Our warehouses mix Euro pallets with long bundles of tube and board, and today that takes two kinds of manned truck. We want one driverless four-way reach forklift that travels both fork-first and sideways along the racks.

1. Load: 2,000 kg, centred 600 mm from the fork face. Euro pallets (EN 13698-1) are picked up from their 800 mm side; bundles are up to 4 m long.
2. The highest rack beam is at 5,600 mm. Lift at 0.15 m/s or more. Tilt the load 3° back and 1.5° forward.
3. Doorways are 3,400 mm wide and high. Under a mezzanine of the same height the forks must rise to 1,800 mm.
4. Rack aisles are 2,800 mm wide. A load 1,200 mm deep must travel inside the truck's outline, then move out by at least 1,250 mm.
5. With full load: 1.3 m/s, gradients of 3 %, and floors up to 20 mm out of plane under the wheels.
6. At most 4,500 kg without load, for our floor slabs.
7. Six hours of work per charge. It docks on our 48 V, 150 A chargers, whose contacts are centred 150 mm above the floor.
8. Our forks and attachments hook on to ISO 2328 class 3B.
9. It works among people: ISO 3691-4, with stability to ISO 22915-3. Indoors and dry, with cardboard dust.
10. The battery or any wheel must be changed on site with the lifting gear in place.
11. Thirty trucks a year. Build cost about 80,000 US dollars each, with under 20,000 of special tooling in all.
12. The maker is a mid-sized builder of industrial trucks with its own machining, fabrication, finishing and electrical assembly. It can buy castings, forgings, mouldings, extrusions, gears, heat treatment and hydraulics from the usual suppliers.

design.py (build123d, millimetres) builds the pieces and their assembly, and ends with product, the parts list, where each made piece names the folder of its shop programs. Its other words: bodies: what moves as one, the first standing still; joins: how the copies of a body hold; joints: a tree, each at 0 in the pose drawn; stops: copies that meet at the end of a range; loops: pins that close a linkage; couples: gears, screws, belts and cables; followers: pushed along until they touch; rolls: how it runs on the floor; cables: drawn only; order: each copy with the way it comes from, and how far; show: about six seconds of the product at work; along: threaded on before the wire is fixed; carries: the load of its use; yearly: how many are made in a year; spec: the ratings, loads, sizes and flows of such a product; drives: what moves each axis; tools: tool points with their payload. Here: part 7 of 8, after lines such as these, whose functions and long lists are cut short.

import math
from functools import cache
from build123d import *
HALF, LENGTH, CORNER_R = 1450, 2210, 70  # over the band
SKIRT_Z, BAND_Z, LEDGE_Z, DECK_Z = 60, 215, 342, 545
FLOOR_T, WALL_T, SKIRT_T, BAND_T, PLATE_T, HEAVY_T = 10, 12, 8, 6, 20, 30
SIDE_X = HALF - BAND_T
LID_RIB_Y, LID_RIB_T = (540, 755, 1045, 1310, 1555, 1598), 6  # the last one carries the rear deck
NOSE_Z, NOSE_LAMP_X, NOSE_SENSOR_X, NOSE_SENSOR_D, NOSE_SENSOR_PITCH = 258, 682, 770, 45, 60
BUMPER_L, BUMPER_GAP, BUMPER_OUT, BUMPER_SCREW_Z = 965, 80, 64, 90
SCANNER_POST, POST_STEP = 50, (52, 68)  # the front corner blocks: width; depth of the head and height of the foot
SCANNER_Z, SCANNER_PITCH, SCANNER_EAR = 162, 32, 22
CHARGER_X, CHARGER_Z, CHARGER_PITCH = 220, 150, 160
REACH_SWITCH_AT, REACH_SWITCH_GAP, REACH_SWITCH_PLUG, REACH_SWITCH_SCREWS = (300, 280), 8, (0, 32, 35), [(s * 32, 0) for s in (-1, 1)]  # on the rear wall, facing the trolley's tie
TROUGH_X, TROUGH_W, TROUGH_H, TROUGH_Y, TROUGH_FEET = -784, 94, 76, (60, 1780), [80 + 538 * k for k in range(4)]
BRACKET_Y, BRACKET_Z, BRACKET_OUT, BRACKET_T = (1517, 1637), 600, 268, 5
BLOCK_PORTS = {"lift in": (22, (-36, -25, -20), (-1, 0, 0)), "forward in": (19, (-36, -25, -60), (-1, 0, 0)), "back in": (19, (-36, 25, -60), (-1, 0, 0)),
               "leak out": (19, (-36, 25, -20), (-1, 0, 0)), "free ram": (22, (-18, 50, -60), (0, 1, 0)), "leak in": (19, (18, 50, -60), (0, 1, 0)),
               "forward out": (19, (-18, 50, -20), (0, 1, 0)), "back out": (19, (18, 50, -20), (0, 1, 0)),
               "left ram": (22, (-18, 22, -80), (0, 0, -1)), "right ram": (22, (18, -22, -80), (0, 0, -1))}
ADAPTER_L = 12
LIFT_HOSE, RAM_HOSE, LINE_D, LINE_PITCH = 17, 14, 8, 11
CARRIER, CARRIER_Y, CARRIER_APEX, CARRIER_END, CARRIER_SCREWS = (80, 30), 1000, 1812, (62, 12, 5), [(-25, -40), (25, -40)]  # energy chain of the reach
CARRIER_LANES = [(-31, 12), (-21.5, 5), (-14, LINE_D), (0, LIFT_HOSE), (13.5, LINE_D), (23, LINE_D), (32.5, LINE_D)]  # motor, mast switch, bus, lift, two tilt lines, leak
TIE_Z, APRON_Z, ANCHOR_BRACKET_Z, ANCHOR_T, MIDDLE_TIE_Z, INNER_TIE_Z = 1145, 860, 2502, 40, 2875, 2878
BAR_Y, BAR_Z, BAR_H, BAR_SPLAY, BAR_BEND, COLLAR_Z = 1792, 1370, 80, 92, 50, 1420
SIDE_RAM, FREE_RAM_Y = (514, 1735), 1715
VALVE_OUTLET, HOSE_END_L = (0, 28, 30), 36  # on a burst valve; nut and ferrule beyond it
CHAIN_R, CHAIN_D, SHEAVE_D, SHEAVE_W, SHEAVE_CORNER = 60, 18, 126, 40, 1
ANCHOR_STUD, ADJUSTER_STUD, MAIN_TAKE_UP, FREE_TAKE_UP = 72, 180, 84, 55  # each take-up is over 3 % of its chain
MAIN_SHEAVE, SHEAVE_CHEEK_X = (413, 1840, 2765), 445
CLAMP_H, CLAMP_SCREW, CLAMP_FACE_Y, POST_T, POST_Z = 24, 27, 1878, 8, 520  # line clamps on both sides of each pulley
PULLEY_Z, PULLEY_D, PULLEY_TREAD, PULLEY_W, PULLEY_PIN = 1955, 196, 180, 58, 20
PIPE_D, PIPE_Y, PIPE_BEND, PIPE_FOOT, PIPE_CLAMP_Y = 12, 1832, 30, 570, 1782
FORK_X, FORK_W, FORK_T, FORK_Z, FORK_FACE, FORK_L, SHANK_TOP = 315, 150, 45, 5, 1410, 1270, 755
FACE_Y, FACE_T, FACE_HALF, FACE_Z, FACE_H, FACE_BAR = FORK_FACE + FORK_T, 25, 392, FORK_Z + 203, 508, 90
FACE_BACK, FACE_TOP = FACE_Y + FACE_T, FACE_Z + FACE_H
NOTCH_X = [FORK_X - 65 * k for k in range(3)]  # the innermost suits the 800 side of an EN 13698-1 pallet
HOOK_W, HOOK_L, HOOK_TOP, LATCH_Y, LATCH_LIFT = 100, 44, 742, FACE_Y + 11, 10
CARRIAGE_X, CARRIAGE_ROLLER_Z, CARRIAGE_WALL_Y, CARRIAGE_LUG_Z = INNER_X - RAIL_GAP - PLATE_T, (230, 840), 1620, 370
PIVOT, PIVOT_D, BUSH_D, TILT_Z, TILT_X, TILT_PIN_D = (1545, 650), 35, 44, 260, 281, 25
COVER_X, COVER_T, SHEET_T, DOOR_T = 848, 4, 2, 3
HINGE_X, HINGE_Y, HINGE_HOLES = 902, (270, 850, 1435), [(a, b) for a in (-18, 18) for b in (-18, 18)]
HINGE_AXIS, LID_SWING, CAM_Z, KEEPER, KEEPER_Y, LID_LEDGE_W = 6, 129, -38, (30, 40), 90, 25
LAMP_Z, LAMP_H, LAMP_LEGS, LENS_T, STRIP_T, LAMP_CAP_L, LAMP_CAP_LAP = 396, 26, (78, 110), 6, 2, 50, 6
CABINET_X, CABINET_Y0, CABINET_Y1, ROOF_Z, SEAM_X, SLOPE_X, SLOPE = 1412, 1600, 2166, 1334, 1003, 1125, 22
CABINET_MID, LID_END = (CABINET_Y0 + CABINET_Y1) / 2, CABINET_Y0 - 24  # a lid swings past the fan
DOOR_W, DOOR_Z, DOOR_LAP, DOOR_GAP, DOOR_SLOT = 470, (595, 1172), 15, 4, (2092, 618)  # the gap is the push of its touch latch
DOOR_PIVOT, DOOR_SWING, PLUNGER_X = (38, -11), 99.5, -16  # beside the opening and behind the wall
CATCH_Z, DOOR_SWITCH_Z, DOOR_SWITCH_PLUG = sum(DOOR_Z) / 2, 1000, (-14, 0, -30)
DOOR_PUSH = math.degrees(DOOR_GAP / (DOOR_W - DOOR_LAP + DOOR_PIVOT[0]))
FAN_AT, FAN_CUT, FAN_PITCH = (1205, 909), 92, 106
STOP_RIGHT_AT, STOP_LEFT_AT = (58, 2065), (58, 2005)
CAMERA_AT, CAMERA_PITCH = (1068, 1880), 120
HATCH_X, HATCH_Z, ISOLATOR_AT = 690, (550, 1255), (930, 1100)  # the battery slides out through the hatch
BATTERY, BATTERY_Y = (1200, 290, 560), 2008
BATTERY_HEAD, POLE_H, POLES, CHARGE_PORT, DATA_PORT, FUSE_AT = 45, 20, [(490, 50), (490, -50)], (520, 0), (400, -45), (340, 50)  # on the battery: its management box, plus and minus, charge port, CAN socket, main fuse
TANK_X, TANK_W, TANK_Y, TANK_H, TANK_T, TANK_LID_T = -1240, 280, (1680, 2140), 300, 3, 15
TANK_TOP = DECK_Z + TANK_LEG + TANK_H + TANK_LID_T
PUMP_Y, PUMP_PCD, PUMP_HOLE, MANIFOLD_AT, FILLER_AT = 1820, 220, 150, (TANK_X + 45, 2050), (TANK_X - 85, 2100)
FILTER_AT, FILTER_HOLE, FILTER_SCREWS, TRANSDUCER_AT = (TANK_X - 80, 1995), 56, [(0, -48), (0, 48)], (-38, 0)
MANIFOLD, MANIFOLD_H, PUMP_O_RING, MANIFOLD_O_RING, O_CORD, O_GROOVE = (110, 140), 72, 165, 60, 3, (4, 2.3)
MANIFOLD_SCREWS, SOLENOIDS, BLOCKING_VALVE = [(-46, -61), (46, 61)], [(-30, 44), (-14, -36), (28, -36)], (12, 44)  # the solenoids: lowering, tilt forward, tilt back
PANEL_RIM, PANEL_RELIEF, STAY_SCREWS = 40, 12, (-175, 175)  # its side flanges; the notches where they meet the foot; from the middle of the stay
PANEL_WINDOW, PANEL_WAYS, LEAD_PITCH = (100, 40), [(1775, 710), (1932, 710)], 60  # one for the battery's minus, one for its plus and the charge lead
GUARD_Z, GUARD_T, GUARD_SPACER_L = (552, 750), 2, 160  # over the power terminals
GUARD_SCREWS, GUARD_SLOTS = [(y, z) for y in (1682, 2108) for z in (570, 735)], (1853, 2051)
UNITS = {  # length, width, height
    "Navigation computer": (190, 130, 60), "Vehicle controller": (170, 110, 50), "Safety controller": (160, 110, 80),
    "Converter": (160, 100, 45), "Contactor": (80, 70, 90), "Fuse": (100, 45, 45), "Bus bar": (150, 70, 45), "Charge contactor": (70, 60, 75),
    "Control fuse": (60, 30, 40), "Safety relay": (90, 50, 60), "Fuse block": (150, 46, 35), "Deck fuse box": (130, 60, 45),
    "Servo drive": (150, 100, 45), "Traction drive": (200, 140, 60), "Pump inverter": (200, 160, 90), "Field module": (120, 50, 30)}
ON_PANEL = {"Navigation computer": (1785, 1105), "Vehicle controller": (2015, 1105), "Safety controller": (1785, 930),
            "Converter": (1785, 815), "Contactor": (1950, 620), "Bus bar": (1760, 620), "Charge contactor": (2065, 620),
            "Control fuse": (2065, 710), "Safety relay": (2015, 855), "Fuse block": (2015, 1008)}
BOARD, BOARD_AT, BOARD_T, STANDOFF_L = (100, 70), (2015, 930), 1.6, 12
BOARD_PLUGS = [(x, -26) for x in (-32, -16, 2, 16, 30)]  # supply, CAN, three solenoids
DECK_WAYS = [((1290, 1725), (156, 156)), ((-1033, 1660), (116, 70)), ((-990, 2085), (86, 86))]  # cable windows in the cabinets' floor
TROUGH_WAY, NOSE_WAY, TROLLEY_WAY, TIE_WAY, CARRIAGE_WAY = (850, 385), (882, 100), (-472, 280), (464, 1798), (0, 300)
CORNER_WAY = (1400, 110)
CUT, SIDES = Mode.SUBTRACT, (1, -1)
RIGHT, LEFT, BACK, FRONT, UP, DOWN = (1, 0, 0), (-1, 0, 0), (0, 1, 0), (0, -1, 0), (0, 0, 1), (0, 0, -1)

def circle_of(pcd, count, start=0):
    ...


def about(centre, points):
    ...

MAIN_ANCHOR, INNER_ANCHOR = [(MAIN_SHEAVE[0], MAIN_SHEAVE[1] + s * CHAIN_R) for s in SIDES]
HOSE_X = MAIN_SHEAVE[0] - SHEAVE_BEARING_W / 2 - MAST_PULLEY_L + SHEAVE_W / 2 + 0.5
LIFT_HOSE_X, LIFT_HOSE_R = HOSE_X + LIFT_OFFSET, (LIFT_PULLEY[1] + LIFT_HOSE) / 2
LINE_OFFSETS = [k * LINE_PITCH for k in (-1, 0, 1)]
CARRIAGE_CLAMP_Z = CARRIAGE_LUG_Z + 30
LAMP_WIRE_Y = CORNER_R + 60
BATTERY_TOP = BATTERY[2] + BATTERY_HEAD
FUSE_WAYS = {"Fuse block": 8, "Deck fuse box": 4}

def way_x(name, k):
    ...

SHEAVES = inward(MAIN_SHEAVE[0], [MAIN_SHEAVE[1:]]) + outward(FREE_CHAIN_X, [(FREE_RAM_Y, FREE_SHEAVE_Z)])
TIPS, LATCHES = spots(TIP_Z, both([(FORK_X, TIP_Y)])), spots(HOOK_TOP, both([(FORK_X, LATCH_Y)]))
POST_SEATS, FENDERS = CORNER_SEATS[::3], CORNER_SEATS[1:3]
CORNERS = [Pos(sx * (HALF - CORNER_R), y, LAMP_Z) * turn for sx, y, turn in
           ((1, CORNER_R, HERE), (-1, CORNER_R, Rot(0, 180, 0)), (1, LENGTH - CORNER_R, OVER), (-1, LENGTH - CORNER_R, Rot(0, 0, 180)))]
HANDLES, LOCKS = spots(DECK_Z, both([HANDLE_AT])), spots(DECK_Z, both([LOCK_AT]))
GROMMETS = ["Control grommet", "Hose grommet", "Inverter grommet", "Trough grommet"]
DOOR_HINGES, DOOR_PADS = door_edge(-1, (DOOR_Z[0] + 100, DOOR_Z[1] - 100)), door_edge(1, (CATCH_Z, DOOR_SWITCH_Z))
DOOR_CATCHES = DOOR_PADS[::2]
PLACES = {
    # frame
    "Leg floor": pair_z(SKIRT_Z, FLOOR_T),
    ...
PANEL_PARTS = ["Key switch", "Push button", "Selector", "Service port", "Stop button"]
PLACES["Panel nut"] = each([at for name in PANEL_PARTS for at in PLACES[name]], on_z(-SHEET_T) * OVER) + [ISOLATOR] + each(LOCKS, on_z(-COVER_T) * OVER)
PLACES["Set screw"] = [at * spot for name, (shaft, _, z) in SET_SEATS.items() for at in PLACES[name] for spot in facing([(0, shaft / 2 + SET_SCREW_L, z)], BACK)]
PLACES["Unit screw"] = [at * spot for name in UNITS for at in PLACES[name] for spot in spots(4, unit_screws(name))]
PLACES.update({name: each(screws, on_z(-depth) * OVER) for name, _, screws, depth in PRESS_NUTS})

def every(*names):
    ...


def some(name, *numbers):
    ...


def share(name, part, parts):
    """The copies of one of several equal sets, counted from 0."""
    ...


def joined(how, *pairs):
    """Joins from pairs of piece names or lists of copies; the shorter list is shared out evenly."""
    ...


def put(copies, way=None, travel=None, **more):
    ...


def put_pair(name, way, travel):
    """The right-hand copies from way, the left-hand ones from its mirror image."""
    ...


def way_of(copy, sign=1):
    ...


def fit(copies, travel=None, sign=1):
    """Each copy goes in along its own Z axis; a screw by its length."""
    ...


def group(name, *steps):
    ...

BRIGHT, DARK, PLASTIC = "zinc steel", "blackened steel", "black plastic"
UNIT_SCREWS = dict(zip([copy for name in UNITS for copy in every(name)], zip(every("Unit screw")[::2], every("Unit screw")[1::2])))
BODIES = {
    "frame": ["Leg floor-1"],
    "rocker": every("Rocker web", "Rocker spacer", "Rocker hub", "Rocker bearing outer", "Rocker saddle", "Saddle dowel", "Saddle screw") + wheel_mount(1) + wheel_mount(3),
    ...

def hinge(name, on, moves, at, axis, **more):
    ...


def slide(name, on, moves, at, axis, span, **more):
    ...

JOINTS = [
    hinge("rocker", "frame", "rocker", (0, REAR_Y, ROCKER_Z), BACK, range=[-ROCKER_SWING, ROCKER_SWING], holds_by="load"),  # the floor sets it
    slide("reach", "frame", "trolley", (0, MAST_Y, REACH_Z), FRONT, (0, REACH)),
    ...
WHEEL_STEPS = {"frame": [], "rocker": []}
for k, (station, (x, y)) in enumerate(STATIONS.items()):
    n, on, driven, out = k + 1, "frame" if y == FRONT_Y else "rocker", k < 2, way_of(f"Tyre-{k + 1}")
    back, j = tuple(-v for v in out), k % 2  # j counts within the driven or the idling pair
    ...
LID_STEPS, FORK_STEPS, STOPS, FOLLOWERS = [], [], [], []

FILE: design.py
for k, (side, s) in enumerate(zip(("right", "left"), SIDES)):
    n, lid, lock, door = k + 1, f"{side} lid", f"{side} lock", f"{side} door"
    leaves, arms, lock_nut = share("Hinge leaf", k, 2), share("Door arm", k, 2), every("Panel nut")[k - 2]
    leaf_screws = [copy for copy, at in zip(every("Hinge screw"), PLACES["Hinge screw"]) if s * at.position.X > HINGE_X]
    BODIES[lid] = [f"Lid-{n}", f"Handle-{n}", f"Lid lock-{n}", lock_nut, *leaves, *leaf_screws, *[c for name in ("Handle screw", "Handle nut", "Lid nut") for c in share(name, k, 2)]]
    BODIES[lock] = [f"{name}-{n}" for name in ("Lock spindle", "Lock cam", "Cam washer", "Cam screw")]
    plunger, fork, latch, shift = f"{side} plunger", f"{side} fork", f"{side} latch", NOTCH_X[0] - NOTCH_X[-1]
    BODIES[door], BODIES[plunger], BODIES[latch] = [f"Door-{n}", *arms], [f"Catch plunger-{n}"], [f"Latch pin-{n}"]
    BODIES[fork] = [f"{name}-{n}" for name in ("Fork", "Fork screw", "Latch body", "Tip sensor")] + share("Sensor screw", k, 2)
    pivot = (DOOR_HINGES[2 * k] * Pos(DOOR_PIVOT[0], 0, DOOR_PIVOT[1])).position
    JOINTS += [hinge(lid, "frame", lid, (s * HINGE_X, HINGE_Y[1], DECK_Z + HINGE_AXIS), (0, -s, 0), range=[0, LID_SWING], after={lock: 90}, holds_by=[f"Hinge-{3 * n}", leaves[-1]]),
               hinge(lock, lid, lock, LOCKS[k].position, (0, 0, s), holds_by=[f"Lid lock-{n}", f"Lock spindle-{n}"]),  # stops inside it allow a quarter turn
               hinge(door, "frame", door, pivot, (0, 0, -s), range=[-DOOR_PUSH, DOOR_SWING], holds_by=[f"Catch plunger-{n}", f"Door-{n}"]),
               slide(plunger, "frame", plunger, (DOOR_CATCHES[k] * Pos(PLUNGER_X, 0)).position, (s, 0, 0), (-DOOR_GAP, 0), holds_by=[f"Door catch-{n}", f"Catch plunger-{n}"]),
               slide(fork, "forks", fork, (s * FORK_X, FACE_Y, FACE_TOP), (-s, 0, 0), (0, shift), after={latch: LATCH_LIFT}, holds_by=[f"Latch pin-{n}", "Fork face-1"]),
               slide(latch, fork, latch, LATCHES[k].position, UP, (0, LATCH_LIFT), holds_by=[f"Latch body-{n}", f"Latch pin-{n}"])]
    FOLLOWERS.append({"joint": plunger, "between": [f"Catch plunger-{n}", f"Door-{n}"], "toward": 1})
    STOPS += [{"joint": lid, "at": 0, "between": [f"Lid-{n}", f"Lid rib-{n}"]}, {"joint": lid, "at": LID_SWING, "between": [f"Lid-{n}", f"Trolley side {side}-1"]},
              {"joint": door, "at": -DOOR_PUSH, "between": [f"Door-{n}", f"Hood {side}-1"]}, {"joint": door, "at": DOOR_SWING, "between": [arms[0], f"Hood {side}-1"]},
              *[{"joint": plunger, "at": at, "between": [f"Catch plunger-{n}", f"Door catch-{n}"]} for at in (-DOOR_GAP, 0)],
              *[{"joint": fork, "at": at, "between": [f"Fork-{n}", copy]} for at, copy in zip((0, shift), share("Fork stop screw", k, 2))],
              *[{"joint": latch, "at": at, "between": [f"Latch pin-{n}", f"Latch body-{n}"]} for at in (0, LATCH_LIFT)]]
    FORK_STEPS += [group(fork, put(f"Fork-{n}"), put(f"Tip sensor-{n}", DOWN, 20), fit(share("Sensor screw", k, 2)), fit([f"Fork screw-{n}"], 15)),
                   put(f"@{fork}", path=[[s * (FACE_HALF - FORK_X + HOOK_W / 2 + 2), 0, 0], [0, -200, 0]]), put([f"Latch body-{n}", f"Latch pin-{n}"], UP, 45)]
    LID_STEPS += [group(lid, put(f"Lid-{n}"), fit(share("Lid nut", k, 2) + share("Handle nut", k, 2), 5), put(f"Handle-{n}", UP, 25), fit(share("Handle screw", k, 2)),
                        put([f"Lid lock-{n}", f"Lock spindle-{n}"], UP, 50), fit([lock_nut], 45), put(f"Lock cam-{n}", DOWN, 10), put(f"Cam washer-{n}", DOWN, 5), fit([f"Cam screw-{n}"])),
                  put(f"@{lid}", path=[[0, -26, 0], [0, 0, 60]])]  # it is laid on unlocked, and locked last

DECK_PLATES, BANDS, DECK_SIDES, DECK_WALLS, HOODS, TROLLEY_SIDES, MIDDLE_RAILS, INNER_RAILS = [
    every(f"{name} right", f"{name} left") for name in ("Deck plate", "Band", "Deck side", "Deck wall", "Hood", "Trolley side", "Middle rail", "Inner rail")]
# MAG fillet welds on plate; TIG seams, ground flush, on the covers.
JOINS = joined(
    "weld", ("Leg floor", "Bay wall"), ("Leg rib", every("Leg floor") * 3), ("Reach rail", "Bay wall"), ("Leg wall", "Leg floor"), ("Bulkhead", every("Leg wall") * 2),

    ("Nose plate", "Leg wall"), ("Nose plate", "Bay wall"), ("Rear wall", "Leg wall"), ("Rear wall", "Reach rail"), ("Side skirt", some("Bulkhead", 1, 2)), ("Side skirt", some("Bulkhead", 3, 4)),
    (DECK_PLATES, "Leg wall"), (DECK_PLATES, "Reach rail"), (DECK_PLATES, "Side skirt"), (DECK_PLATES, "Nose plate"), (BANDS, DECK_PLATES), ("Rear band", "Rear wall"),
    ("Cross plate", DECK_PLATES), ("Rear cross plate", DECK_PLATES), ("Rocker washer", "Cross plate"), ("Bay cheek", DECK_PLATES), ("Lid rib", DECK_PLATES * len(LID_RIB_Y)), ("Rocker pad", DECK_PLATES),
    (some("Wheel plate", 3, 1), DECK_PLATES), ("Rocker hub", "Rocker web"), ("Rocker spacer", ["Rocker web-1"]), ("Rocker spacer", ["Rocker web-2"]),
    ("Rocker web", ["Rocker saddle-1"]), ("Rocker web", ["Rocker saddle-2"]), ("Drive cheek", some("Yoke ring", 1, 2)), ("Idler cheek", some("Yoke ring", 3, 4)),
    ("Floating cheek", some("Yoke ring", 3, 4)), ("Trough", "Trough end"), ("Trough foot", "Trough"), ("Stop lug", TROLLEY_SIDES),
    (TROLLEY_SIDES, "Trolley floor"), (TROLLEY_SIDES, "Trolley wall"), (TROLLEY_SIDES, "Trolley tie"), ("Trolley floor", "Trolley wall"), ("Roller pad", TROLLEY_SIDES),
    (share("Roller stub", 0, 4), "Roller pad"), (share("Roller stub", 1, 4), MIDDLE_RAILS), (share("Roller stub", 2, 4), INNER_RAILS), (share("Roller stub", 3, 4), "Carriage side"),
    ("Outer rail", "Mast foot"), ("Outer rail", "Outer tie"), ("Outer apron", "Outer tie"), ("Anchor bracket", "Outer rail"), ("Anchor rib", "Anchor bracket"),
    ("Anchor rib", "Top tie"), ("Top tie", "Outer rail"), (some("Guard pin", 1, 2), "Sheave cheek"), (some("Guard pin", 3, 4), "Head cheek"), ("Head front", "Head cheek"),
    (some("Port boss", 1, 2), "Side barrel"), (["Port boss-3"], "Free barrel"), ("Clamp post", "Inner shelf"),
    ("Keeper", DECK_SIDES), ("Side barrel", "Side base"), ("Side barrel", "Side sleeve"), ("Free barrel", "Free base"), ("Free barrel", "Free sleeve"),
    ("Middle arm", MIDDLE_RAILS), ("Middle arm", "Middle beam"), ("Middle tie", MIDDLE_RAILS), ("Sheave cheek", MIDDLE_RAILS), ("Sheave cheek", "Middle tie"), ("Sheave stub", "Sheave cheek"),
    ("Inner arm", INNER_RAILS), ("Inner arm", "Inner beam"), ("Inner shelf", "Inner beam"), ("Inner bar", INNER_RAILS), ("Ram collar", "Inner bar"), ("Inner tie", INNER_RAILS),
    ("Head cheek", "Head foot"), ("Head cheek", "Head guard"), ("Carriage side", "Carriage wall"), ("Chain lug", "Carriage wall"), ("Chain lug", "Carriage side"), ("Tilt rib", "Fork face"),
    ("Carriage tie", "Carriage side"), ("Plate stay", ["Cabinet front-1", "Back wall-1"]),
    (DECK_SIDES, DECK_WALLS), (DECK_SIDES, "Valance"), (DECK_SIDES, "Rear deck"), ("Valance", "Rear deck"), ("Lid ledge", DECK_WALLS),
    (some("Cleat", 1, 2, 5, 6), DECK_WALLS), (some("Cleat", 3, 4, 7, 8), DECK_SIDES),
    (HOODS, "Cabinet front"), (HOODS, "Back wall"), (HOODS, "Roof"), ("Roof", "Back wall"), ("Bridge cheek", "Roof"), ("Bridge cheek", "Liner"), ("Liner", "Roof"),
    ("Door arm", "Door"), ("Door hinge", HOODS), ("Catch pad", HOODS),
    ("Tank shell", "Tank side"), ("Tank shell", "Tank lid"), ("Tank side", "Tank lid"), ("Tank shell", "Tank front"), ("Tank front", "Tank lid"),
    ("Tank foot", every("Tank side", "Tank front")), ("Tank boss", "Tank front"), ("Cleaning ring", "Tank front"),
) + joined(
    "press", (some("Tyre band", 1, 2), "Drive hub"), (some("Tyre band", 3, 4), "Idler hub"), ("Taper cup", "Idler hub"), ("Hub seal", "Idler hub"), ("Rocker bearing outer", "Rocker hub"),
    ("Sheave bearing outer", "Sheave"), ("Side wiper", "Side gland"), ("Free wiper", "Free gland"), ("Pivot bush", "Tilt rib"),
    ("Yoke dowel", "Yoke ring"), ("Saddle dowel", "Rocker saddle"), ("Mast dowel", TROLLEY_SIDES),
    ("Standoff", "Control plate"), ("Unit nut", "Control plate"), ("Hatch nut", "Back wall"), ("Fan nut", "Cabinet front"), ("Handle nut", "Lid"), ("Lid nut", "Lid"), ("Wall nut", DECK_WALLS),
    ("Inverter nut", "Rear deck"), ("Deck nut", "Rear deck"), ("Shell nut", "Shell angle"), ("Spacer nut", "Control plate"), ("Stay nut", "Control plate"),
) + joined(
    "crimp", ("Pipe union", "Leak pipe"), ("Pipe coupling", "Leak pipe"),  # cutting rings, which a nut swages onto the pipe
) + joined("clamp", ("Pipe clamp", "Leak pipe")) + joined("rests", ("Stop tube", "Side piston")) + joined(
    "glue", ("Safety edge", some("Bumper rail", 1, 3)), ("Safety edge", some("Bumper rail", 2, 4)), ("Nose lamp", "Nose plate"), ("Lamp strip", DECK_SIDES * 2),
    ("Ram pad", "Outer rail"))


def rollers_on(k):
    """Each thrust cap is shimmed to 0.5 of side play; the shims aren't drawn."""
    numbers = range(4 * k + 1, 4 * k + 5)
    return [*[put([f"Roller-{n}", f"Roller race-{n}"], way_of(f"Roller-{n}"), 40) for n in numbers], *fit(some("Thrust cap", *numbers), 15), *fit(some("Cap screw", *numbers))]


def caps_on(k):
    return [*fit(share("Rail cap", k, 3), 20), *fit(share("Rail cap screw", k, 3))]


def anchors_in(k):
    spare = 45 if k % 2 else 90
    ends = [put(share("Chain anchor", k // 2, 2), UP, ANCHOR_STUD + 8)] if k % 2 else [
        step for n in (k + 1, k + 2) for step in (group(f"adjuster {n}", put(f"Chain adjuster-{n}"), put(f"Check nut-{n}", DOWN, ADJUSTER_STUD)), put(f"@adjuster {n}", UP, ADJUSTER_STUD))]
    return [*ends, put(share("Anchor nut", k, 4), DOWN, spare + 15), put(share("Lock nut", k, 4), DOWN, spare)]


def pads_on(k):
    return [*fit(share("Mast pad", k, 2), 25), *fit(share("Mast pad screw", k, 2))]


def cylinder_steps(name, k, number):
    """Barrel weldment, then the rod with its piston, then the gland."""
    part = lambda piece: f"{name} {piece}-{k}"
    stop = [put(f"Stop tube-{k}", DOWN, 400)] if name == "Side" else []
    return [group(part("ram"), put(part("rod")), stop, put(part("piston"), DOWN, 20), put(f"Bonded seal-{number}", DOWN, 30), fit([f"Piston screw-{number}"]),
                  put(part("seal"), in_place="opened"), put(part("guide ring"), in_place="wound")),
            group(part("head"), put(part("gland")), put(part("wiper"), UP, 10)),
            group(part("cylinder"), put(part("barrel")), put(part("base"), DOWN, 15), put(part("sleeve"), UP, 15), fit([f"Port boss-{number}"], 10),
                  put("@" + part("ram"), UP, 2500), put("@" + part("head"), UP, 260))]


def sheaves_on(*numbers):
    return [step for k in numbers for step in (
        group(f"sheave {k}", put(f"Sheave-{k}"), put([f"Sheave bearing outer-{k}", f"Sheave bearing inner-{k}"], way_of(f"Sheave-{k}"), 40), fit([f"Circlip-{k}"], 10)),
        put(f"@sheave {k}", way_of(f"Sheave-{k}"), 100))]


FRAME_STEPS = [
    put("Rear wall"), put("Leg floor", FRONT, 20), put("Bay wall", UP, 300), put("Leg rib", UP, 300), *put_pair("Reach rail", LEFT, 80), *put_pair("Leg wall", RIGHT, 30),
    *put_pair("Nose plate", FRONT, 30), put("Bulkhead", UP, 250), *put_pair("Side skirt", RIGHT, 100), put(DECK_PLATES, UP, 250), put(some("Wheel plate", 1, 3), UP, 30),
    put(every("Cross plate", "Rear cross plate"), UP, 220), put("Rocker washer", UP, 120), put("Bay cheek", UP, 220), put("Lid rib", UP, 220), put("Rocker pad", UP, 220),
    put("Band right", (1, -1, 0), 200), put("Band left", (-1, -1, 0), 200), put("Rear band", BACK, 100),
    group("rocker", put("Rocker hub"), put("Rocker web-1", FRONT, 40), put("Rocker spacer", BACK, 80), put("Rocker web-2", BACK, 40), put("Rocker saddle", DOWN, 30), put("Saddle dowel", DOWN, 20),
          put(["Rocker bearing outer-1", "Rocker bearing inner-1"], FRONT, 30), put("Rocker sleeve", BACK, 100), put(["Rocker bearing outer-2", "Rocker bearing inner-2"], BACK, 30)),
    put("@rocker", UP, 220), put("Rocker shaft", BACK, 165), put("Axle washer-3", FRONT, 20), *fit(["Axle screw-3"]),
    put("Rocker guide", UP, 140), *fit("Guide washer", 10), *fit("Guide screw"), put("Guide shim", UP, 140), put("Battery floor", UP, 20), *fit("Floor screw"),
    *[put(f"Nose sensor-{k + 1}", path=[[0, 42, 0], [s * 230, 0, 0], [0, 0, -260]]) for k, s in enumerate(SIDES)], *fit("Nose screw"), put("Nose lamp", FRONT, 10),
    *[put(copy, Plane(at).x_dir, 20) for copy, at in zip(every("Fender", "Scanner post"), FENDERS + POST_SEATS)], *fit("Fender screw"),
    *WHEEL_STEPS["frame"],
    *fit("Buffer", 20), *fit("Reach switch", 20), *fit("Reach switch screw"),
    *put_pair("Bumper rail", RIGHT, 20), *fit("Bumper screw"), *fit("Scanner", 20), *fit("Corner scanner", 20), *fit("Scanner screw"),
    *put_pair("Safety edge", RIGHT, 40), *fit("Charge contacts", 20), *fit("Charger screw"),
    group("trough", put("Trough"), put("Trough end", FRONT, 10), put("Trough foot", RIGHT, 10)), put("@trough", UP, 220), *fit("Trough screw"),
    put("Carrier foot", UP, 100), *fit("Carrier foot screw"),
]


def units_on(copies):
    return [*fit(copies, 220), *fit([s for copy in copies for s in UNIT_SCREWS[copy]])]


COVER_STEPS = [
    *units_on(every("Servo drive", "Traction drive", "Deck fuse box") + some("Field module", 1, 2)),
    group("deck cover", put("Rear deck"), put("Valance", DOWN, 20), put("Deck side right", DOWN, 20), put("Deck side left", DOWN, 20), put(DECK_WALLS, UP, 220), put("Lid ledge", DOWN, 220), put("Cleat", DOWN, 20),
          put_pair("Keeper", LEFT, 10), fit(every("Wall nut", "Inverter nut", "Deck nut"), 5), [put(name, in_place="opened") for name in GROMMETS]),
    put("@deck cover", UP, 220), *fit("Cleat screw"),
    *[put(copy, (math.copysign(1, at.position.X), math.copysign(1, at.position.Y - LENGTH / 2), 0), 150) for name in ("Lamp strip", "Lamp lens") for copy, at in zip(every(name), CORNERS)],
    *fit("Lamp cap", 20), *fit("Lamp screw"),
    *[step for k in (1, 2, 3, 4) for step in (group(f"angle {k}", put(f"Shell angle-{k}"), fit([f"Shell nut-{k}"], 5)), put(f"@angle {k}", UP, 20))], *fit("Angle screw"), *units_on(every("Pump inverter")),
    group("tank", put("Tank shell"), put("Tank side", RIGHT, 10), put("Tank front", LEFT, 10), put("Tank foot", DOWN, 10), put("Tank lid", UP, 10), put(every("Tank boss", "Cleaning ring"), LEFT, 10),
          put(every("Drain plug", "Sight glass", "Cleaning gasket"), LEFT, 20), put("Cleaning cover", LEFT, 20), fit("Cleaning screw")),  # it is flushed through the hand hole after welding
    put("@tank", UP, 650), *fit("Tank screw"), put(every("Pump O-ring", "Valve O-ring"), UP, 10),
    put("Pump set", UP, 400), *fit("Pump screw"), put("Valve block", UP, 400), *fit("Valve screw"), *fit("Filler", 20), *fit("Pressure sensor", 20),
    put("Return filter", UP, 250), *fit("Filter screw"),
    group("controls", put("Control plate"), put("Standoff", LEFT, 20), fit(every("Unit nut", "Spacer nut", "Stay nut"), 5), put("Plate grommet", in_place="opened"), put("Valve board", RIGHT, 20), fit("Board screw")),
    put("@controls", UP, 650), *fit("Plate screw"), *units_on(every(*ON_PANEL)), *fit("Guard spacer", 15), put("Terminal guard", RIGHT, 170), *fit("Guard screw"),
    group("cabinets", put("Roof"), put("Liner", DOWN, 20), put("Bridge cheek", FRONT, 20), put("Hood right", RIGHT, 20), put("Hood left", LEFT, 20), put("Cabinet front", FRONT, 20),
          put("Back wall", BACK, 20), put("Plate stay", DOWN, 700), fit(every("Hatch nut", "Fan nut"), 5), fit(every("Door hinge", "Door arm"), 30, -1), fit("Catch pad", 30, -1), put_pair("Door", RIGHT, 20),
          fit(every("Door catch", "Catch plunger", "Door switch"), 30, -1), fit("Catch screw"), fit("Filter fan", 50), fit("Fan screw"), fit("Touch panel", 50), fit("Screen nut", 12), [step for name in PANEL_PARTS for step in fit(name, 50)],
          fit("Isolator", 40, -1), fit(every("Panel nut")[:-2], 40), fit("Isolator lever", 20), fit("Lever screw"), put("Camera", UP, 20), fit("Camera screw")),
    put("@cabinets", UP, 700), *fit("Shell screw"),
    *[put(f"{name}-{k + 1}", path=[[-60, 0, 0], [0, BATTERY_Y - CABINET_MID - y, 0], [-500, 0, 0], [0, 300, 0]])  # by the battery's hatch
      for name in ("Stay washer", "Stay screw") for k, y in enumerate(STAY_SCREWS)],
    group("battery", put("Battery"), units_on(every("Fuse"))), put("@battery", BACK, 400), *fit("Battery screw"), put("Hatch", BACK, 20), *fit("Hatch screw"),
    *LID_STEPS, put(every("Hinge", "Hinge leaf"), UP, 20), *fit("Hinge screw"), *WHEEL_STEPS["rocker"],
]
MAST_STEPS = [
    *cylinder_steps("Side", 1, 1), *cylinder_steps("Side", 2, 2), *cylinder_steps("Free", 1, 3),
    group("middle mast", put("Middle tie"), put(MIDDLE_RAILS, FRONT, 20), put("Sheave cheek", BACK, 390), put("Middle arm", BACK, 320), put("Middle beam", BACK, 220),
          fit("Sheave stub", 20), fit(some("Guard pin", 1, 2), 20), fit(share("Roller stub", 1, 4), 20), rollers_on(1), pads_on(1)),
    group("inner mast", put("Inner tie"), put(INNER_RAILS, FRONT, 20), put("Inner arm", BACK, 250), put("Inner beam", BACK, 150), put("Inner shelf", BACK, 250), put("Inner bar", BACK, 250),
          put("Ram collar", FRONT, 300), fit(share("Roller stub", 2, 4), 20), rollers_on(2), caps_on(2), anchors_in(2),
          put("@Free cylinder-1", UP, 2650), fit("Shelf screw", 200), fit(["Burst valve-3", "Breather-2"], 20), fit(["Hose end-3"], 15),
          put("Clamp post", UP, 20), fit(["Line clamp-2", "Line clamp-3", "Hose clamp-2"], 20), fit(some("Line screw", 2, 3, 6))),
    group("carriage", put("Carriage wall"), put_pair("Carriage side", RIGHT, 20), put("Chain lug", BACK, 50), put("Carriage tie", BACK, 50), fit(share("Roller stub", 3, 4), 20),
          put(some("Tilt cylinder", 1) + some("Tilt ram", 1), BACK, 150), put(some("Tilt cylinder", 2) + some("Tilt ram", 2), BACK, 150), fit("Tilt screw"), anchors_in(3),
          fit(["Line clamp-4"], 20), fit(["Line screw-4"]),
          group("fork frame", put("Fork face"), put("Tilt rib", BACK, 20), fit("Pivot bush", 25, -1),
                put(some("Tilt shoe", 1, 4), LEFT, 30), put(some("Tilt shoe", 2, 3), RIGHT, 30), fit("Tilt sensor", 20), fit("Tilt sensor screw"), units_on(["Field module-4"])),
          put("@fork frame", FRONT, 150), put(every("Pivot shim", "Shaft collar"), UP, 260), put("Pivot shaft", RIGHT, 720), fit(some("Set screw", 4, 5), 20), fit("Tilt pin", 100, -1),
          put(some("Set screw", 6, 7), path=[[0, 0, 20], [0, 35, 0], [0, 0, 650]]), rollers_on(3)),
    group("lift head", put("Head foot"), put_pair("Head cheek", RIGHT, 20), put("Head guard", UP, 20), put("Head front", FRONT, 20), fit(some("Guard pin", 3, 4), 20)),
    group("mast", put("Mast foot"), put("Outer rail", UP, 20), put("Outer tie", BACK, 200), put("Outer apron", BACK, 30), put("Anchor bracket", BACK, 200), put("Anchor rib", UP, 20),
          put("Top tie", BACK, 450), pads_on(0), put("@Side cylinder-1", UP, 2850), put("@Side cylinder-2", UP, 2850), fit("Base screw"), fit(some("Burst valve", 1, 2), 20), fit(["Breather-1", "Pipe union-1"], 20),
          fit(some("Hose end", 1, 2), 15), put("Tie grommet", UP, 30),
          put_pair("Ram pad", RIGHT, 70), [put(f"Ram strap-{k + 1}", path=[[0, 14, 0], [s * 100, 0, 0]]) for k, s in enumerate(SIDES)], fit("Strap screw"),
          fit(["Line clamp-1", "Hose clamp-1"], 70), fit(some("Line screw", 1, 5)),
          group("leak pipe", put("Leak pipe"), put("Pipe coupling-1", DOWN, 680), put("Pipe clamp", DOWN, 630), put("Pipe coupling-2", DOWN, 40)), put("@leak pipe", BACK, 120), fit("Clamp screw"),
          put("Wire encoder", UP, 20), fit("Encoder screw"), anchors_in(0), put("@middle mast", UP, 2850), fit("Rod screw"), put("@inner mast", UP, 2850), caps_on(0), anchors_in(1),
          put("@carriage", UP, 2850), caps_on(1), put("@lift head", UP, 1400), fit("Head screw"),
          put("Head axle", RIGHT, 140), fit("Axle lock washer", 10), fit("Axle lock nut", 10), fit("Axle lock screw"),
          fit("Head spacer", 60), sheaves_on(3, 4), put("Hose pulley", BACK, 200), put("Pulley pin", LEFT, 90),
          fit(["Pinion washer-7"], 10), fit(["Pinion screw-7"]),
          sheaves_on(1, 2), fit("Pulley sleeve", 55), fit(every("Lift pulley", "Mast pulley"), 55), fit("Sheave cap", 15), fit(some("Cap screw", 17, 18, 19, 20))),
    group("trolley", put("Trolley floor"), put("Trolley wall", UP, 20), put("Trolley side right", RIGHT, 20), put("Trolley side left", LEFT, 20), put("Trolley tie", BACK, 30),
          put_pair("Roller pad", RIGHT, 20), put_pair("Stop lug", RIGHT, 20), fit(share("Roller stub", 0, 4), 20), rollers_on(0),
          group("reach drive", put("Reach shaft"), put("Long key", DOWN, 20), put(["Reach gearmotor-1", "Reach output-1"], LEFT, 700),
                put(["Flange housing-1", "Flange insert-1"], RIGHT, 100), put(["Flange housing-2", "Flange insert-2"], LEFT, 100), fit(some("Set screw", 1, 2, 3), 20),
                put("Key", DOWN, 20), fit("Reach pinion", 60), fit(some("Pinion washer", 5, 6), 20), fit(some("Pinion screw", 5, 6))),
          put("@reach drive", DOWN, 260), [put(copy, path=[[40 * way_of(copy)[0], 0, 0], [0, 0, 250]]) for copy in every("Flange washer", "Flange screw")],
          fit("Gearbox screw"), units_on(["Field module-3"]),
          put("@mast", UP, 950), put("Mast shim", FRONT, 120), fit("Mast washer", 10), fit("Mast screw"), fit("Mast dowel", 45, -1),  # the dowels' holes are reamed together, once the mast stands plumb
          put("Mast switch", path=[[0, 45, 0], [0, 0, 900]]), put("Chain bracket", LEFT, 20), fit("Bracket screw"), put("Hose block", DOWN, 20), fit("Block screw"), put("Carrier head", DOWN, 20), fit("Carrier head screw"),
          FORK_STEPS, fit("Fork stop screw")),
    put("@trolley", FRONT, 2150), put("Rack", path=[[0, 0, -12], [0, -2050, 0]]), *[put(share("Rack screw", k, 2), path=[[-s * 110, 0, 0], [0, 0, -100]]) for k, s in enumerate(SIDES)],
    *put_pair("Reach stop", LEFT, 30), *fit("Stop screw"),
]


# ================================================================ chains, hoses and cables
RUBBER, RED, POWER, SIGNAL, STEEL = "black rubber", "#b02018 rubber", "#e07010 rubber", "#55585c rubber", DARK


def cable(d, finish, *way, bend=None):
    """Straight runs between rounded corners. A body's name holds for the corners after it; a fourth number is a corner's radius."""
    body, corners, through = "frame", [], []
    for item in way:
        if isinstance(item, str):
            body = item
        else:
            corners.append((body, Vector(*tuple(item)[:3]), (*item, bend or 3.3 * d)[3]))
    ways = [(b[1] - a[1]).normalized() for a, b in zip(corners, corners[1:])]
    for (body, p, radius), a, b in zip(corners, ways[:1] + ways, ways + ways[-1:]):
        back = radius * math.tan(math.acos(max(-1, min(1, a.dot(b)))) / 2)
        for point, heading in ((p - a * back, a), (p + b * back, b)):
            if not through or math.dist(through[-1][1], point) > 1:
                through.append([body, [round(v, 1) for v in point], [round(v, 3) for v in heading]])
    return {"d": d, "finish": finish, "through": through}


def point_on(copy, *local):
    name, _, number = copy.rpartition("-")
    return tuple((PLACES[name][int(number) - 1] * Pos(*local)).position)


def plug(copy, n, shift=0, row=0):
    """The mouth of a unit's first (-1), middle (0) or last (1) plug."""
    length, width, height = UNITS[copy.rpartition("-")[0]]
    return point_on(copy, n * length / 3.2 + shift, 8 * row - width * 0.36, height)


def pole(copy, n):
    length, _, height = UNITS[copy.rpartition("-")[0]]
    return point_on(copy, n * (length / 2 - 16), 0, height)


def way_out(copy, k):
    name = copy.rpartition("-")[0]
    return point_on(copy, way_x(name, k), -UNITS[name][1] * 0.36, UNITS[name][2])


def feed_stud(copy):
    _, width, height = UNITS[copy.rpartition("-")[0]]
    return point_on(copy, 0, width * 0.34, height)


def at_x(x, p):
    return x, p[1], p[2]


def at_z(z, p):
    return p[0], p[1], z


def patch(a, b, x):
    """From plug to plug on the control plate."""
    return a, at_x(x, a), at_x(x, b), b


def by_slot(a, b, x, k):
    """From under the terminal guard, through one of its slots, to a plug above it."""
    return a, at_x(x, a), *[(x, GUARD_SLOTS[k], GUARD_Z[1] + z) for z in (-20, 65)], at_x(x, b), b


def by_window(at, behind, before, end):
    """From behind the control plate through one of its windows to a pole."""
    return (behind, *at), (before, *at), at_x(before, end), end


def arch(a, b, z):
    """From plug to plug on a deck."""
    return a, at_z(z, a), at_z(z, b), b


def down_to(p, z):
    return at_z(z, p), p


def to_deck(p, side, x, z, cross_y=None):
    """From the control plate through the cabinet's floor into a lane under the right deck, or across the rear to the left one."""
    drop = p, at_x(x, p), (x, min(p[1], DECK_WAYS[0][0][1] + 10), z)
    return drop if side > 0 else (*drop, (x, cross_y, z), (-x, cross_y, z))


def over_battery(p, x, y):
    return p, at_x(x, p), (x, y, 1250), (-1100, y, 1250)


def over(x, y, z, radius, way=1):
    """Half a turn over a sheave, from its rear to its front."""
    return (x, y + way * radius, z + radius, radius), (x, y - way * radius, z + radius, radius)


def rolling_loop(x):
    """The energy chain, as it lies with the mast drawn in; its bend rolls along at half the trolley's speed."""
    low, high = LEDGE_Z + SHEET_T + CARRIER[1] / 2, BRACKET_Z - BRACKET_T - CARRIER[1] / 2
    radius = (high - low) / 2
    return (x, CARRIER_Y, low), (x, CARRIER_APEX, low, radius), (x, CARRIER_APEX, high, radius), "trolley", (x, BRACKET_Y[1], high)


def reach_lane(k):
    """From the left deck through the wall, then along lane k of the energy chain and out of its moving end."""
    lane, y, z, loop = -920 - 14 * k, TROUGH_WAY[0] + 48 - 15 * k, TROUGH_WAY[1] + 15, rolling_loop(TROUGH_X + CARRIER_LANES[k][0])
    return (lane, y + 110, z), (lane, y, z), (loop[0][0], y, loop[0][2]), *loop[1:]


NAVIGATION, VEHICLE, SAFETY, RELAY = every("Navigation computer", "Vehicle controller", "Safety controller", "Safety relay")
CONVERTER, FUSES, BUS, INVERTER = every("Converter", "Fuse block", "Bus bar", "Pump inverter")
BATTERY_PLUS, BATTERY_MINUS, BATTERY_CHARGE, BATTERY_DATA = [point_on("Battery-1", *at, BATTERY_TOP + POLE_H) for at in (*POLES, CHARGE_PORT, DATA_PORT)]
MINUS_WAY, PLUS_WAY, CHARGE_WAY = PANEL_WAYS[0], *about(PANEL_WAYS[1], [(-LEAD_PITCH / 2, 0), (LEAD_PITCH / 2, 0)])
DOOR_PLUGS = [point_on(copy, *DOOR_SWITCH_PLUG) for copy in every("Door switch")]
REACH_PLUG = point_on("Reach switch-1", *REACH_SWITCH_PLUG)
ISOLATOR_IN, ISOLATOR_OUT = [(ISOLATOR_AT[0], CABINET_Y1 - 28, ISOLATOR_AT[1] + s * 44) for s in SIDES]
OUTLETS = [point_on(BUS, x, y, UNITS["Bus bar"][2] - 14) for y in (-12, 12) for x in (-24, 0, 24)]
BOARD_SUPPLY, BOARD_BUS, *BOARD_VALVES = [point_on("Valve board-1", *at, BOARD_T + 8) for at in BOARD_PLUGS]
CHARGE_POLE = pole("Charge contactor-1", 1)
MAST_Y_FRONT = INNER_ANCHOR[1]
LIFT_BEND, RAM_BEND, LINE_BEND = 65 + LIFT_HOSE / 2, 55 + RAM_HOSE / 2, 25 + LINE_D / 2
EYE = 44  # a chain's end pin above its anchor's shoulder

CHAINS = [cable(CHAIN_D, STEEL, fixed, point_on(f"Chain adjuster-{n}", 0, 0, EYE), carrier, *over(*SHEAVES[n - 1].position, CHAIN_R), moving, point_on(f"Chain anchor-{n}", 0, 0, EYE))
          for numbers, fixed, carrier, moving in (((1, 2), "trolley", "middle mast", "inner mast"), ((3, 4), "inner mast", "lift head", "carriage")) for n in numbers]
CHAINS += [cable(CARRIER[1], PLASTIC, *rolling_loop(TROUGH_X + k * (CARRIER[0] - CARRIER[1]) / 2)) for k in (-1, 0, 1)]


def up_the_mast(at, clamp_x, pulley_x, radius):
    """Through the outer tie, up to the clamp on the anchor bracket, over the mast's pulley and down to the clamp on the inner mast's post."""
    clamp_y, (y, z) = CLAMP_FACE_Y + CLAMP_H / 2, MAIN_SHEAVE[1:]
    return ((*at, APRON_Z - 40), (*at, TIE_Z + 60), (at[0] + math.copysign(12, at[0]), at[1] + 8, 2200), (clamp_x, clamp_y, 2420), (clamp_x, clamp_y, ANCHOR_BRACKET_Z + 70),
            "middle mast", (pulley_x, y + radius, z - 30), *over(pulley_x, y, z, radius), "inner mast", (pulley_x, y - radius, POST_Z))


IN_TIE = about((-TIE_WAY[0], TIE_WAY[1]), circle_of(10, 3, 90))


def to_the_carriage(k):
    """Line k of three, by the left mast pulley and the pulley on the free-lift head, to the clamp on the carriage."""
    x, radius, bar_y, wall_y = -LINE_OFFSETS[k], (PULLEY_TREAD + LINE_D) / 2, BAR_Y + PLATE_T + CLAMP_H / 2, CARRIAGE_WALL_Y - PLATE_T - CLAMP_H / 2
    pulley_x, low = -HOSE_X - x, POST_Z - 70 - x
    return (*up_the_mast(IN_TIE[k], pulley_x, pulley_x, CHAIN_R), (pulley_x, MAST_Y_FRONT, low), (x, MAST_Y_FRONT, low), (x, MAST_Y_FRONT, TIE_Z + 60), (x, bar_y, BAR_Z - 30), (x, bar_y, BAR_Z + BAR_H + 30),
            "lift head", (x, FREE_RAM_Y + radius, PULLEY_Z - 30), *over(x, FREE_RAM_Y, PULLEY_Z, radius), "carriage", (x, FREE_RAM_Y - radius, 800), (x, wall_y, CARRIAGE_CLAMP_Z + 80))


def valve_port(k):
    return MANIFOLD_AT[0] + MANIFOLD[0] / 2, MANIFOLD_AT[1] - 36 + 24 * k, TANK_TOP + 30


def block_port(name, further=0):
    _, at, way = BLOCK_PORTS[name]
    return point_on("Hose block-1", *(a + b * (ADAPTER_L + further) for a, b in zip(at, way)))


# Inside the tank: pump to manifold, and manifold to return filter.
HOSES = [cable(18, RUBBER, (TANK_X, PUMP_Y + 55, TANK_TOP - 130), (*MANIFOLD_AT, TANK_TOP - 130), (*MANIFOLD_AT, TANK_TOP)),
         cable(14, RUBBER, *[(MANIFOLD_AT[0] - 17, MANIFOLD_AT[1], TANK_TOP - z) for z in (0, 70)], (FILTER_AT[0] + 26, FILTER_AT[1] + 10, TANK_TOP - 70))]
# The leak line, two tilt lines and the lift line, from the manifold to the block on the trolley.
for k, (name, turn_y, turn_z) in enumerate((("leak out", 1592, 580), ("back in", 1575, 565), ("forward in", 1542, 535), ("lift in", 1542, 580))):
    x, port, lane, d = DECK_WAYS[1][0][0] - 36 + 22 * k, valve_port(k), reach_lane(6 - k), CARRIER_LANES[6 - k][1]
    straight = [] if turn_z == lane[-1][2] else [(lane[-1][0], BRACKET_Y[1] - 22, lane[-1][2])]
    HOSES.append(cable(d, RUBBER, port, at_x(x, port), (x, DECK_WAYS[1][0][1], port[2]), (x, DECK_WAYS[1][0][1], 485), (x, 1500, 485), (lane[0][0], 1300, 485), *lane,
                       *straight, (lane[-1][0], turn_y, turn_z), block_port(name, 25), block_port(name), bend=LIFT_BEND if d == LIFT_HOSE else LINE_BEND))
RAM_PORT, FREE_PORT = [point_on(copy, 0, 0, HOSE_END_L) for copy in some("Hose end", 1, 3)]
LEFT_OUT, RIGHT_OUT, LEAK_IN, FREE_OUT = [block_port(name) for name in ("left ram", "right ram", "leak in", "free ram")]
HOSES += [
    cable(RAM_HOSE, RUBBER, "trolley", LEFT_OUT, at_z(440, LEFT_OUT), (LEFT_OUT[0], 1805, 440), (-498, 1805, 440), (-RAM_PORT[0], RAM_PORT[1], 280), at_x(-RAM_PORT[0], RAM_PORT), bend=RAM_BEND),
    cable(RAM_HOSE, RUBBER, "trolley", RIGHT_OUT, at_z(415, RIGHT_OUT), (RIGHT_OUT[0], 1832, 415), (RAM_PORT[0], 1832, 415), at_z(280, RAM_PORT), RAM_PORT, bend=RAM_BEND),
    cable(LINE_D, RUBBER, "trolley", LEAK_IN, (LEAK_IN[0], 1720, LEAK_IN[2]), (LEAK_IN[0], PIPE_Y, 500), (SIDE_RAM[0], PIPE_Y, 500), (SIDE_RAM[0], PIPE_Y, PIPE_FOOT - 12), bend=LINE_BEND),
    cable(LIFT_HOSE, RUBBER, "trolley", FREE_OUT, (FREE_OUT[0], 1830, FREE_OUT[2]), (TIE_WAY[0], 1830, FREE_OUT[2]), (TIE_WAY[0], 1830, 650), *up_the_mast(TIE_WAY, HOSE_X, LIFT_HOSE_X, LIFT_HOSE_R),
          (LIFT_HOSE_X, MAIN_SHEAVE[1] - LIFT_HOSE_R, FREE_PORT[2]), at_x(220, FREE_PORT), FREE_PORT, bend=LIFT_BEND)]
for k, name in ((1, "forward out"), (2, "back out")):
    port, y, line, z, inner = block_port(name), 1827 - 12 * k, to_the_carriage(k), TILT_Z + 63 - 20 * k, TILT_X - 38
    HOSES += [cable(LINE_D, RUBBER, "trolley", port, (port[0], y, port[2]), (*IN_TIE[k], port[2]), *line, at_z(z, line[-1]), (line[-1][0], 1650, z), (-inner, 1610 + 40 * k, z), bend=LINE_BEND),
              cable(LINE_D, RUBBER, "carriage", (-inner, 1640, TILT_Z - 15 * k), (inner, 1640, TILT_Z - 15 * k))]

# Supply: 51.2 V 300 Ah battery, 400 A peak, by the fuse on its lid, the isolator and the main contactor to the bus bar (70 mm2).
# Charging, 150 A: from the contacts through a two-pole contactor to the battery's own fused port (2 x 35 mm2), so the charger feeds nothing behind the isolator.
# The battery's management reports charge, temperature and current limits to the vehicle controller by a CAN lead; under 20 % the truck takes no new load and goes to charge.
# Control supply: tapped ahead of the main contactor, by a 15 A fuse (2.5 mm2) to the converter, which the key switch enables. It stays up when the contactor drops.
# 48 V rail from the bus bar: pump inverter (350 A, 2 x 50 mm2) and a fuse box in each deck (125 A way, 2 x 35 mm2),
#   which feeds its traction drive (100 A fuse, 200 A peak, 2 x 25 mm2) and each steering or reach drive (50 A fuse, 100 A peak, 2 x 10 mm2).
# 24 V rail, 20 A, from the converter (4 mm2) to the fuse block: safety controller with coils, blocking valve, scanners and drive bus with the brakes (7.5 A, 1.5 mm2),
#   valve board by way of the safety relay, computer and two field modules (5 A each, 1 mm2), vehicle controller and two fans (2 A each, 0.5 mm2).
# Each drive reaches its motor, brake and encoder by one hybrid cable, and reads its home switch. The pump inverter feeds the pump motor.
# The valve board drives the lowering and tilt solenoids. Field modules serve the lamps, nose, tilt and fork-tip sensors and the height encoder.
# Stop buttons, five scanners, safety edges, both door switches, the mast and reach switches and the pressure sensor enter the safety controller, each by its own lead.
#   It drops both contactors, the safety relay, the blocking valve, the pump inverter's torque and, by the drive bus (CANopen, 24 V and two safe-torque-off cores),
#   every drive; the spring brakes then close. It bars lift and reach over 2050 kg, and shuts the blocking valve on a slack chain.
#   Full speed needs the mast and reach switches to see the mast down and drawn in, and the height and reach encoders to agree; if they differ, the truck stops. Otherwise it holds the wheels
#   to 0.05 m/s and 0.15 m/s2, and ramps them down before the brakes close, which keeps the load's sway at full height within 60.
# Each traction cable is a torsion type (180 degrees a metre), and lies untied from its motor to the nearest lid rib, so that this whole run takes the steering's twist.
WIRES = [
    cable(16, RED, *arch(BATTERY_PLUS, pole("Fuse-1", 1), 1250)),
    cable(16, RED, *arch(pole("Fuse-1", -1), ISOLATOR_IN, 1290)),
    cable(16, RED, ISOLATOR_OUT, at_z(930, ISOLATOR_OUT), *by_window(PLUS_WAY, ISOLATOR_AT[0], 1197, pole("Contactor-1", 1))),
    cable(16, RED, *patch(pole("Contactor-1", -1), pole(BUS, 1), 1197)),
    cable(16, RUBBER, BATTERY_MINUS, at_z(1230, BATTERY_MINUS), (960, BATTERY_MINUS[1], 1230), *by_window(MINUS_WAY, 960, 1160, pole(BUS, -1))),
    cable(18, RUBBER, BATTERY_CHARGE, at_z(1230, BATTERY_CHARGE), (900, BATTERY_CHARGE[1], 1230), *by_window(CHARGE_WAY, 900, 1190, pole("Charge contactor-1", -1))),
    cable(5, SIGNAL, *over_battery(plug(VEHICLE, 0, 10), 1160, BATTERY_DATA[1])[:-1], *down_to(BATTERY_DATA, 1250)),
    cable(5, SIGNAL, *by_slot(point_on("Charge contactor-1", 0, 20, UNITS["Charge contactor"][2] - 14), plug(SAFETY, 1, 0, 1), 1160, 1)),
    cable(18, RUBBER, CHARGE_POLE, at_x(1340, CHARGE_POLE), (1340, 1745, CHARGE_POLE[2] + 5), (1340, 1745, 490), (1340, 2145, 490),
          (CHARGER_X, 2145, 490), (CHARGER_X, 2145, CHARGER_Z), (CHARGER_X, LENGTH - BAND_T, CHARGER_Z)),
    *[cable(14, finish, *to_deck(OUTLETS[4 + k], 1, x, 490), (x, y, 490), (end[0] - 50, y, 490), (end[0] - 50, y, 700), *down_to(end, 700))
      for k, (finish, x, y) in enumerate(((RED, 1315, 2095), (RUBBER, 1295, 2075))) for end in [plug(INVERTER, 1, 8 - 16 * k)]],
    cable(22, POWER, plug(INVERTER, -1), at_z(TANK_TOP + 195, plug(INVERTER, -1)), (TANK_X + 122, plug(INVERTER, -1)[1], TANK_TOP + 195)),
    cable(6, RED, *patch(pole("Contactor-1", 1), pole("Control fuse-1", 1), 1170)),
    cable(6, RED, *by_slot(pole("Control fuse-1", -1), plug(CONVERTER, -1), 1120, 1)),
    cable(6, RUBBER, *by_slot(OUTLETS[2], plug(CONVERTER, -1, -10), 1140, 0)),
    cable(8, RUBBER, *patch(plug(CONVERTER, 1), feed_stud(FUSES), 1205)),
    cable(7, RUBBER, *patch(way_out(FUSES, 0), plug(SAFETY, 0, -10), 1160)),
    cable(6, RUBBER, *patch(way_out(FUSES, 1), plug(NAVIGATION, 0), 1175)),
    cable(5, RUBBER, *patch(way_out(FUSES, 7), plug(VEHICLE, -1), 1165)),
    cable(6, RUBBER, *patch(way_out(FUSES, 6), plug(RELAY, 1), 1145)),
    cable(6, RUBBER, *patch(plug(RELAY, -1), BOARD_SUPPLY, 1145)),
    cable(5, SIGNAL, *patch(plug(SAFETY, 1, 10, 1), plug(RELAY, 0), 1170)),
    cable(6, SIGNAL, *patch(plug(NAVIGATION, 1), plug(VEHICLE, -1, -10), 1140)),
    cable(6, SIGNAL, *patch(plug(VEHICLE, 0), BOARD_BUS, 1130)),
    cable(6, SIGNAL, *patch(plug(SAFETY, 1, 10), plug(VEHICLE, -1, 10), 1180)),
    cable(5, SIGNAL, *by_slot(point_on("Contactor-1", 0, 25, UNITS["Contactor"][2] - 14), plug(SAFETY, 1), 1178, 0)),
    cable(5, RUBBER, way_out(FUSES, 2), at_x(1235, way_out(FUSES, 2)), (1235, 1700, FAN_AT[1] - 38), point_on("Filter fan-1", 38, -38, -38)),
    cable(5, RUBBER, *over_battery(way_out(FUSES, 3), 1200, 1875), (-1100, 1660, FAN_AT[1] + 38), point_on("Filter fan-2", 38, 38, -38)),
    cable(5, SIGNAL, *over_battery(plug(SAFETY, 1, -10), 1215, 1890), (-1100, STOP_LEFT_AT[1], 1200), point_on("Stop button-2", 0, 0, -80), point_on("Stop button-2", 0, 0, -36)),
    cable(7, SIGNAL, *over_battery(plug(VEHICLE, 0, -10), 1150, 1905)[:-1], (plug(INVERTER, 0)[0], 1905, 1250), plug(INVERTER, 0)),
    *[cable(6, SIGNAL, *over_battery(BOARD_VALVES[k], 1135, 1917 + 10 * k), *down_to(point_on("Valve block-1", *at, 135), 1130)) for k, at in enumerate(SOLENOIDS)],
    cable(6, SIGNAL, *over_battery(plug(SAFETY, 0, -10, 1), 1170, 1975), *down_to(point_on("Valve block-1", *BLOCKING_VALVE, 135), 1130)),
    cable(5, SIGNAL, *over_battery(plug(SAFETY, 0, 0, 1), 1180, 1863)[:-1], (plug(INVERTER, 0)[0], 1863, 1250), plug(INVERTER, 0, -17)),
    cable(5, SIGNAL, *patch(plug(SAFETY, 1, -10, 1), DOOR_PLUGS[0], 1300)),
    cable(5, SIGNAL, *over_battery(plug(SAFETY, 0, 10, 1), 1200, 1985), (-1355, DOOR_PLUGS[1][1], 1130), at_x(-1355, DOOR_PLUGS[1]), DOOR_PLUGS[1]),
    cable(5, SIGNAL, *over_battery(plug(SAFETY, 0), 1190, 1950), *down_to(point_on("Pressure sensor-1", 0, 0, 55), 1130)),
    cable(6, SIGNAL, point_on("Camera-1", 0, 0, 0), point_on("Camera-1", 0, 0, -60), (1150, CAMERA_AT[1], 1200), at_x(1150, plug(NAVIGATION, 1, 12)), plug(NAVIGATION, 1, 12)),
    *[cable(5, SIGNAL, point_on(copy, 0, 0, -36), point_on(copy, 0, 0, -75), at_x(1225, end), end) for copy, end in (
        ("Touch panel-1", plug(NAVIGATION, 1, -12)), ("Service port-1", plug(NAVIGATION, 0, 12)), ("Push button-1", plug(VEHICLE, 1, -10)), ("Push button-2", plug(VEHICLE, 1)),
        ("Selector-1", plug(VEHICLE, 1, 10)), ("Key switch-1", plug(CONVERTER, 0)), ("Stop button-1", plug(SAFETY, 0, 10)))],
    cable(6, SIGNAL, *to_deck(plug(SAFETY, 0, 14), 1, 1352, 450), (1352, 2165, 450), (0, 2165, 450), (0, 2165, SCANNER_Z), (0, LENGTH - BAND_T, SCANNER_Z)),
    cable(5, SIGNAL, *to_deck(plug(SAFETY, -1, 10, 1), 1, 1345, 450), (1345, REACH_PLUG[1], 450), *down_to(REACH_PLUG, 450)),
]
for k, s in enumerate(SIDES):
    traction, module, front, rear = f"Traction drive-{k + 1}", f"Field module-{k + 1}", f"Servo drive-{2 * k + 1}", f"Servo drive-{2 * k + 2}"
    servos = [rear, front] if s > 0 else [rear, "Servo drive-5", front]
    box, x = f"Deck fuse box-{k + 1}", 1245 + 25 * k
    ways = [way_out(box, j) for j in range(FUSE_WAYS["Deck fuse box"])][::-s]  # from front to rear
    WIRES += [cable(20, RUBBER, *to_deck(OUTLETS[1 - k], s, x, 475, 2120), (s * x, 1530, 475), *down_to(feed_stud(box), 475)),
              cable(18, RUBBER, ways[0], at_z(470, ways[0]), (s * 1222, 1335, 470), *down_to(plug(traction, 1), 470), bend=45),
              *[cable(11, RUBBER, *arch(ways[3 - j], plug(copy, 1 - 2 * (copy == rear)), 442 + 12 * j)) for j, copy in enumerate(servos)],
              cable(8, SIGNAL, *to_deck(plug(SAFETY, -1, -14 + 5 * k), s, 1228 + 10 * k, 450, 2050), (s * (1228 + 10 * k), 1560, 450), *down_to(plug(rear, 0, 6), 450))]
    bus = [rear, traction, *servos[1:]]
    for a, b in zip(bus, bus[1:]):
        start, end = plug(a, 0, -6), plug(b, 0, 6)
        corner = [(max(start[0], end[0]), (end if a == traction else start)[1], 432)] if s > 0 else []
        WIRES.append(cable(8, SIGNAL, start, at_z(432, start), *corner, *down_to(end, 432)))
    WIRES.append(cable(8, SIGNAL, *arch(plug(front, 0, -6), plug(module, 1), 425)))
    x, end = 1256 + 8 * k, plug(module, 1, -9)
    WIRES.append(cable(6, RUBBER, *to_deck(way_out(FUSES, 4 + k), s, x, 450, 2063), (s * x, end[1], 450), *down_to(end, 450)))
    for j, z in enumerate((SCANNER_Z, BUMPER_SCREW_Z)):
        x = 1280 + 10 * k + 24 * j
        WIRES.append(cable(6, SIGNAL, *to_deck(plug(SAFETY, -1, -4 + 4 * k + 8 * j), s, x, 450, 2025 + 10 * j), (s * x, 1450, 450), (s * x, 1450, z), (s * x, LENGTH / 2, z), (s * (SIDE_X + 6 * j), LENGTH / 2, z)))
    x, eye = 1326 + 10 * k, [point_on(f"Corner scanner-{k + 1}", 0, 0, -depth) for depth in (0, POST_STEP[0] + 40)]
    WIRES.append(cable(6, SIGNAL, *to_deck(plug(SAFETY, -1, 12 + 4 * k), s, x, 462, 2025), (s * x, 200, 462), *[(s * CORNER_WAY[0], CORNER_WAY[1], z) for z in (462, 260)], *eye[::-1]))
    for j, y in enumerate((LAMP_WIRE_Y, LENGTH - LAMP_WIRE_Y)):
        end = plug(module, 0, 12 * j - 6)
        WIRES.append(cable(4, RUBBER, (s * HALF, y, LAMP_Z), (s * 1390, y, LAMP_Z), (s * 1390, end[1], LAMP_Z), *down_to(end, LAMP_Z)))
    for j, start in enumerate(((s * NOSE_SENSOR_X, BAND_T + 40, NOSE_Z), (s * NOSE_LAMP_X, BAND_T, NOSE_Z))):
        end, y, x = plug(module, -1, 12 * j - 6), NOSE_WAY[1] - 3 + 6 * j, s * NOSE_WAY[0]
        WIRES.append(cable(4, RUBBER, start, (start[0], y, NOSE_Z), (x, y, NOSE_Z), (x, y, 390 + 6 * j), (x, end[1], 390 + 6 * j), *down_to(end, 390 + 6 * j)))
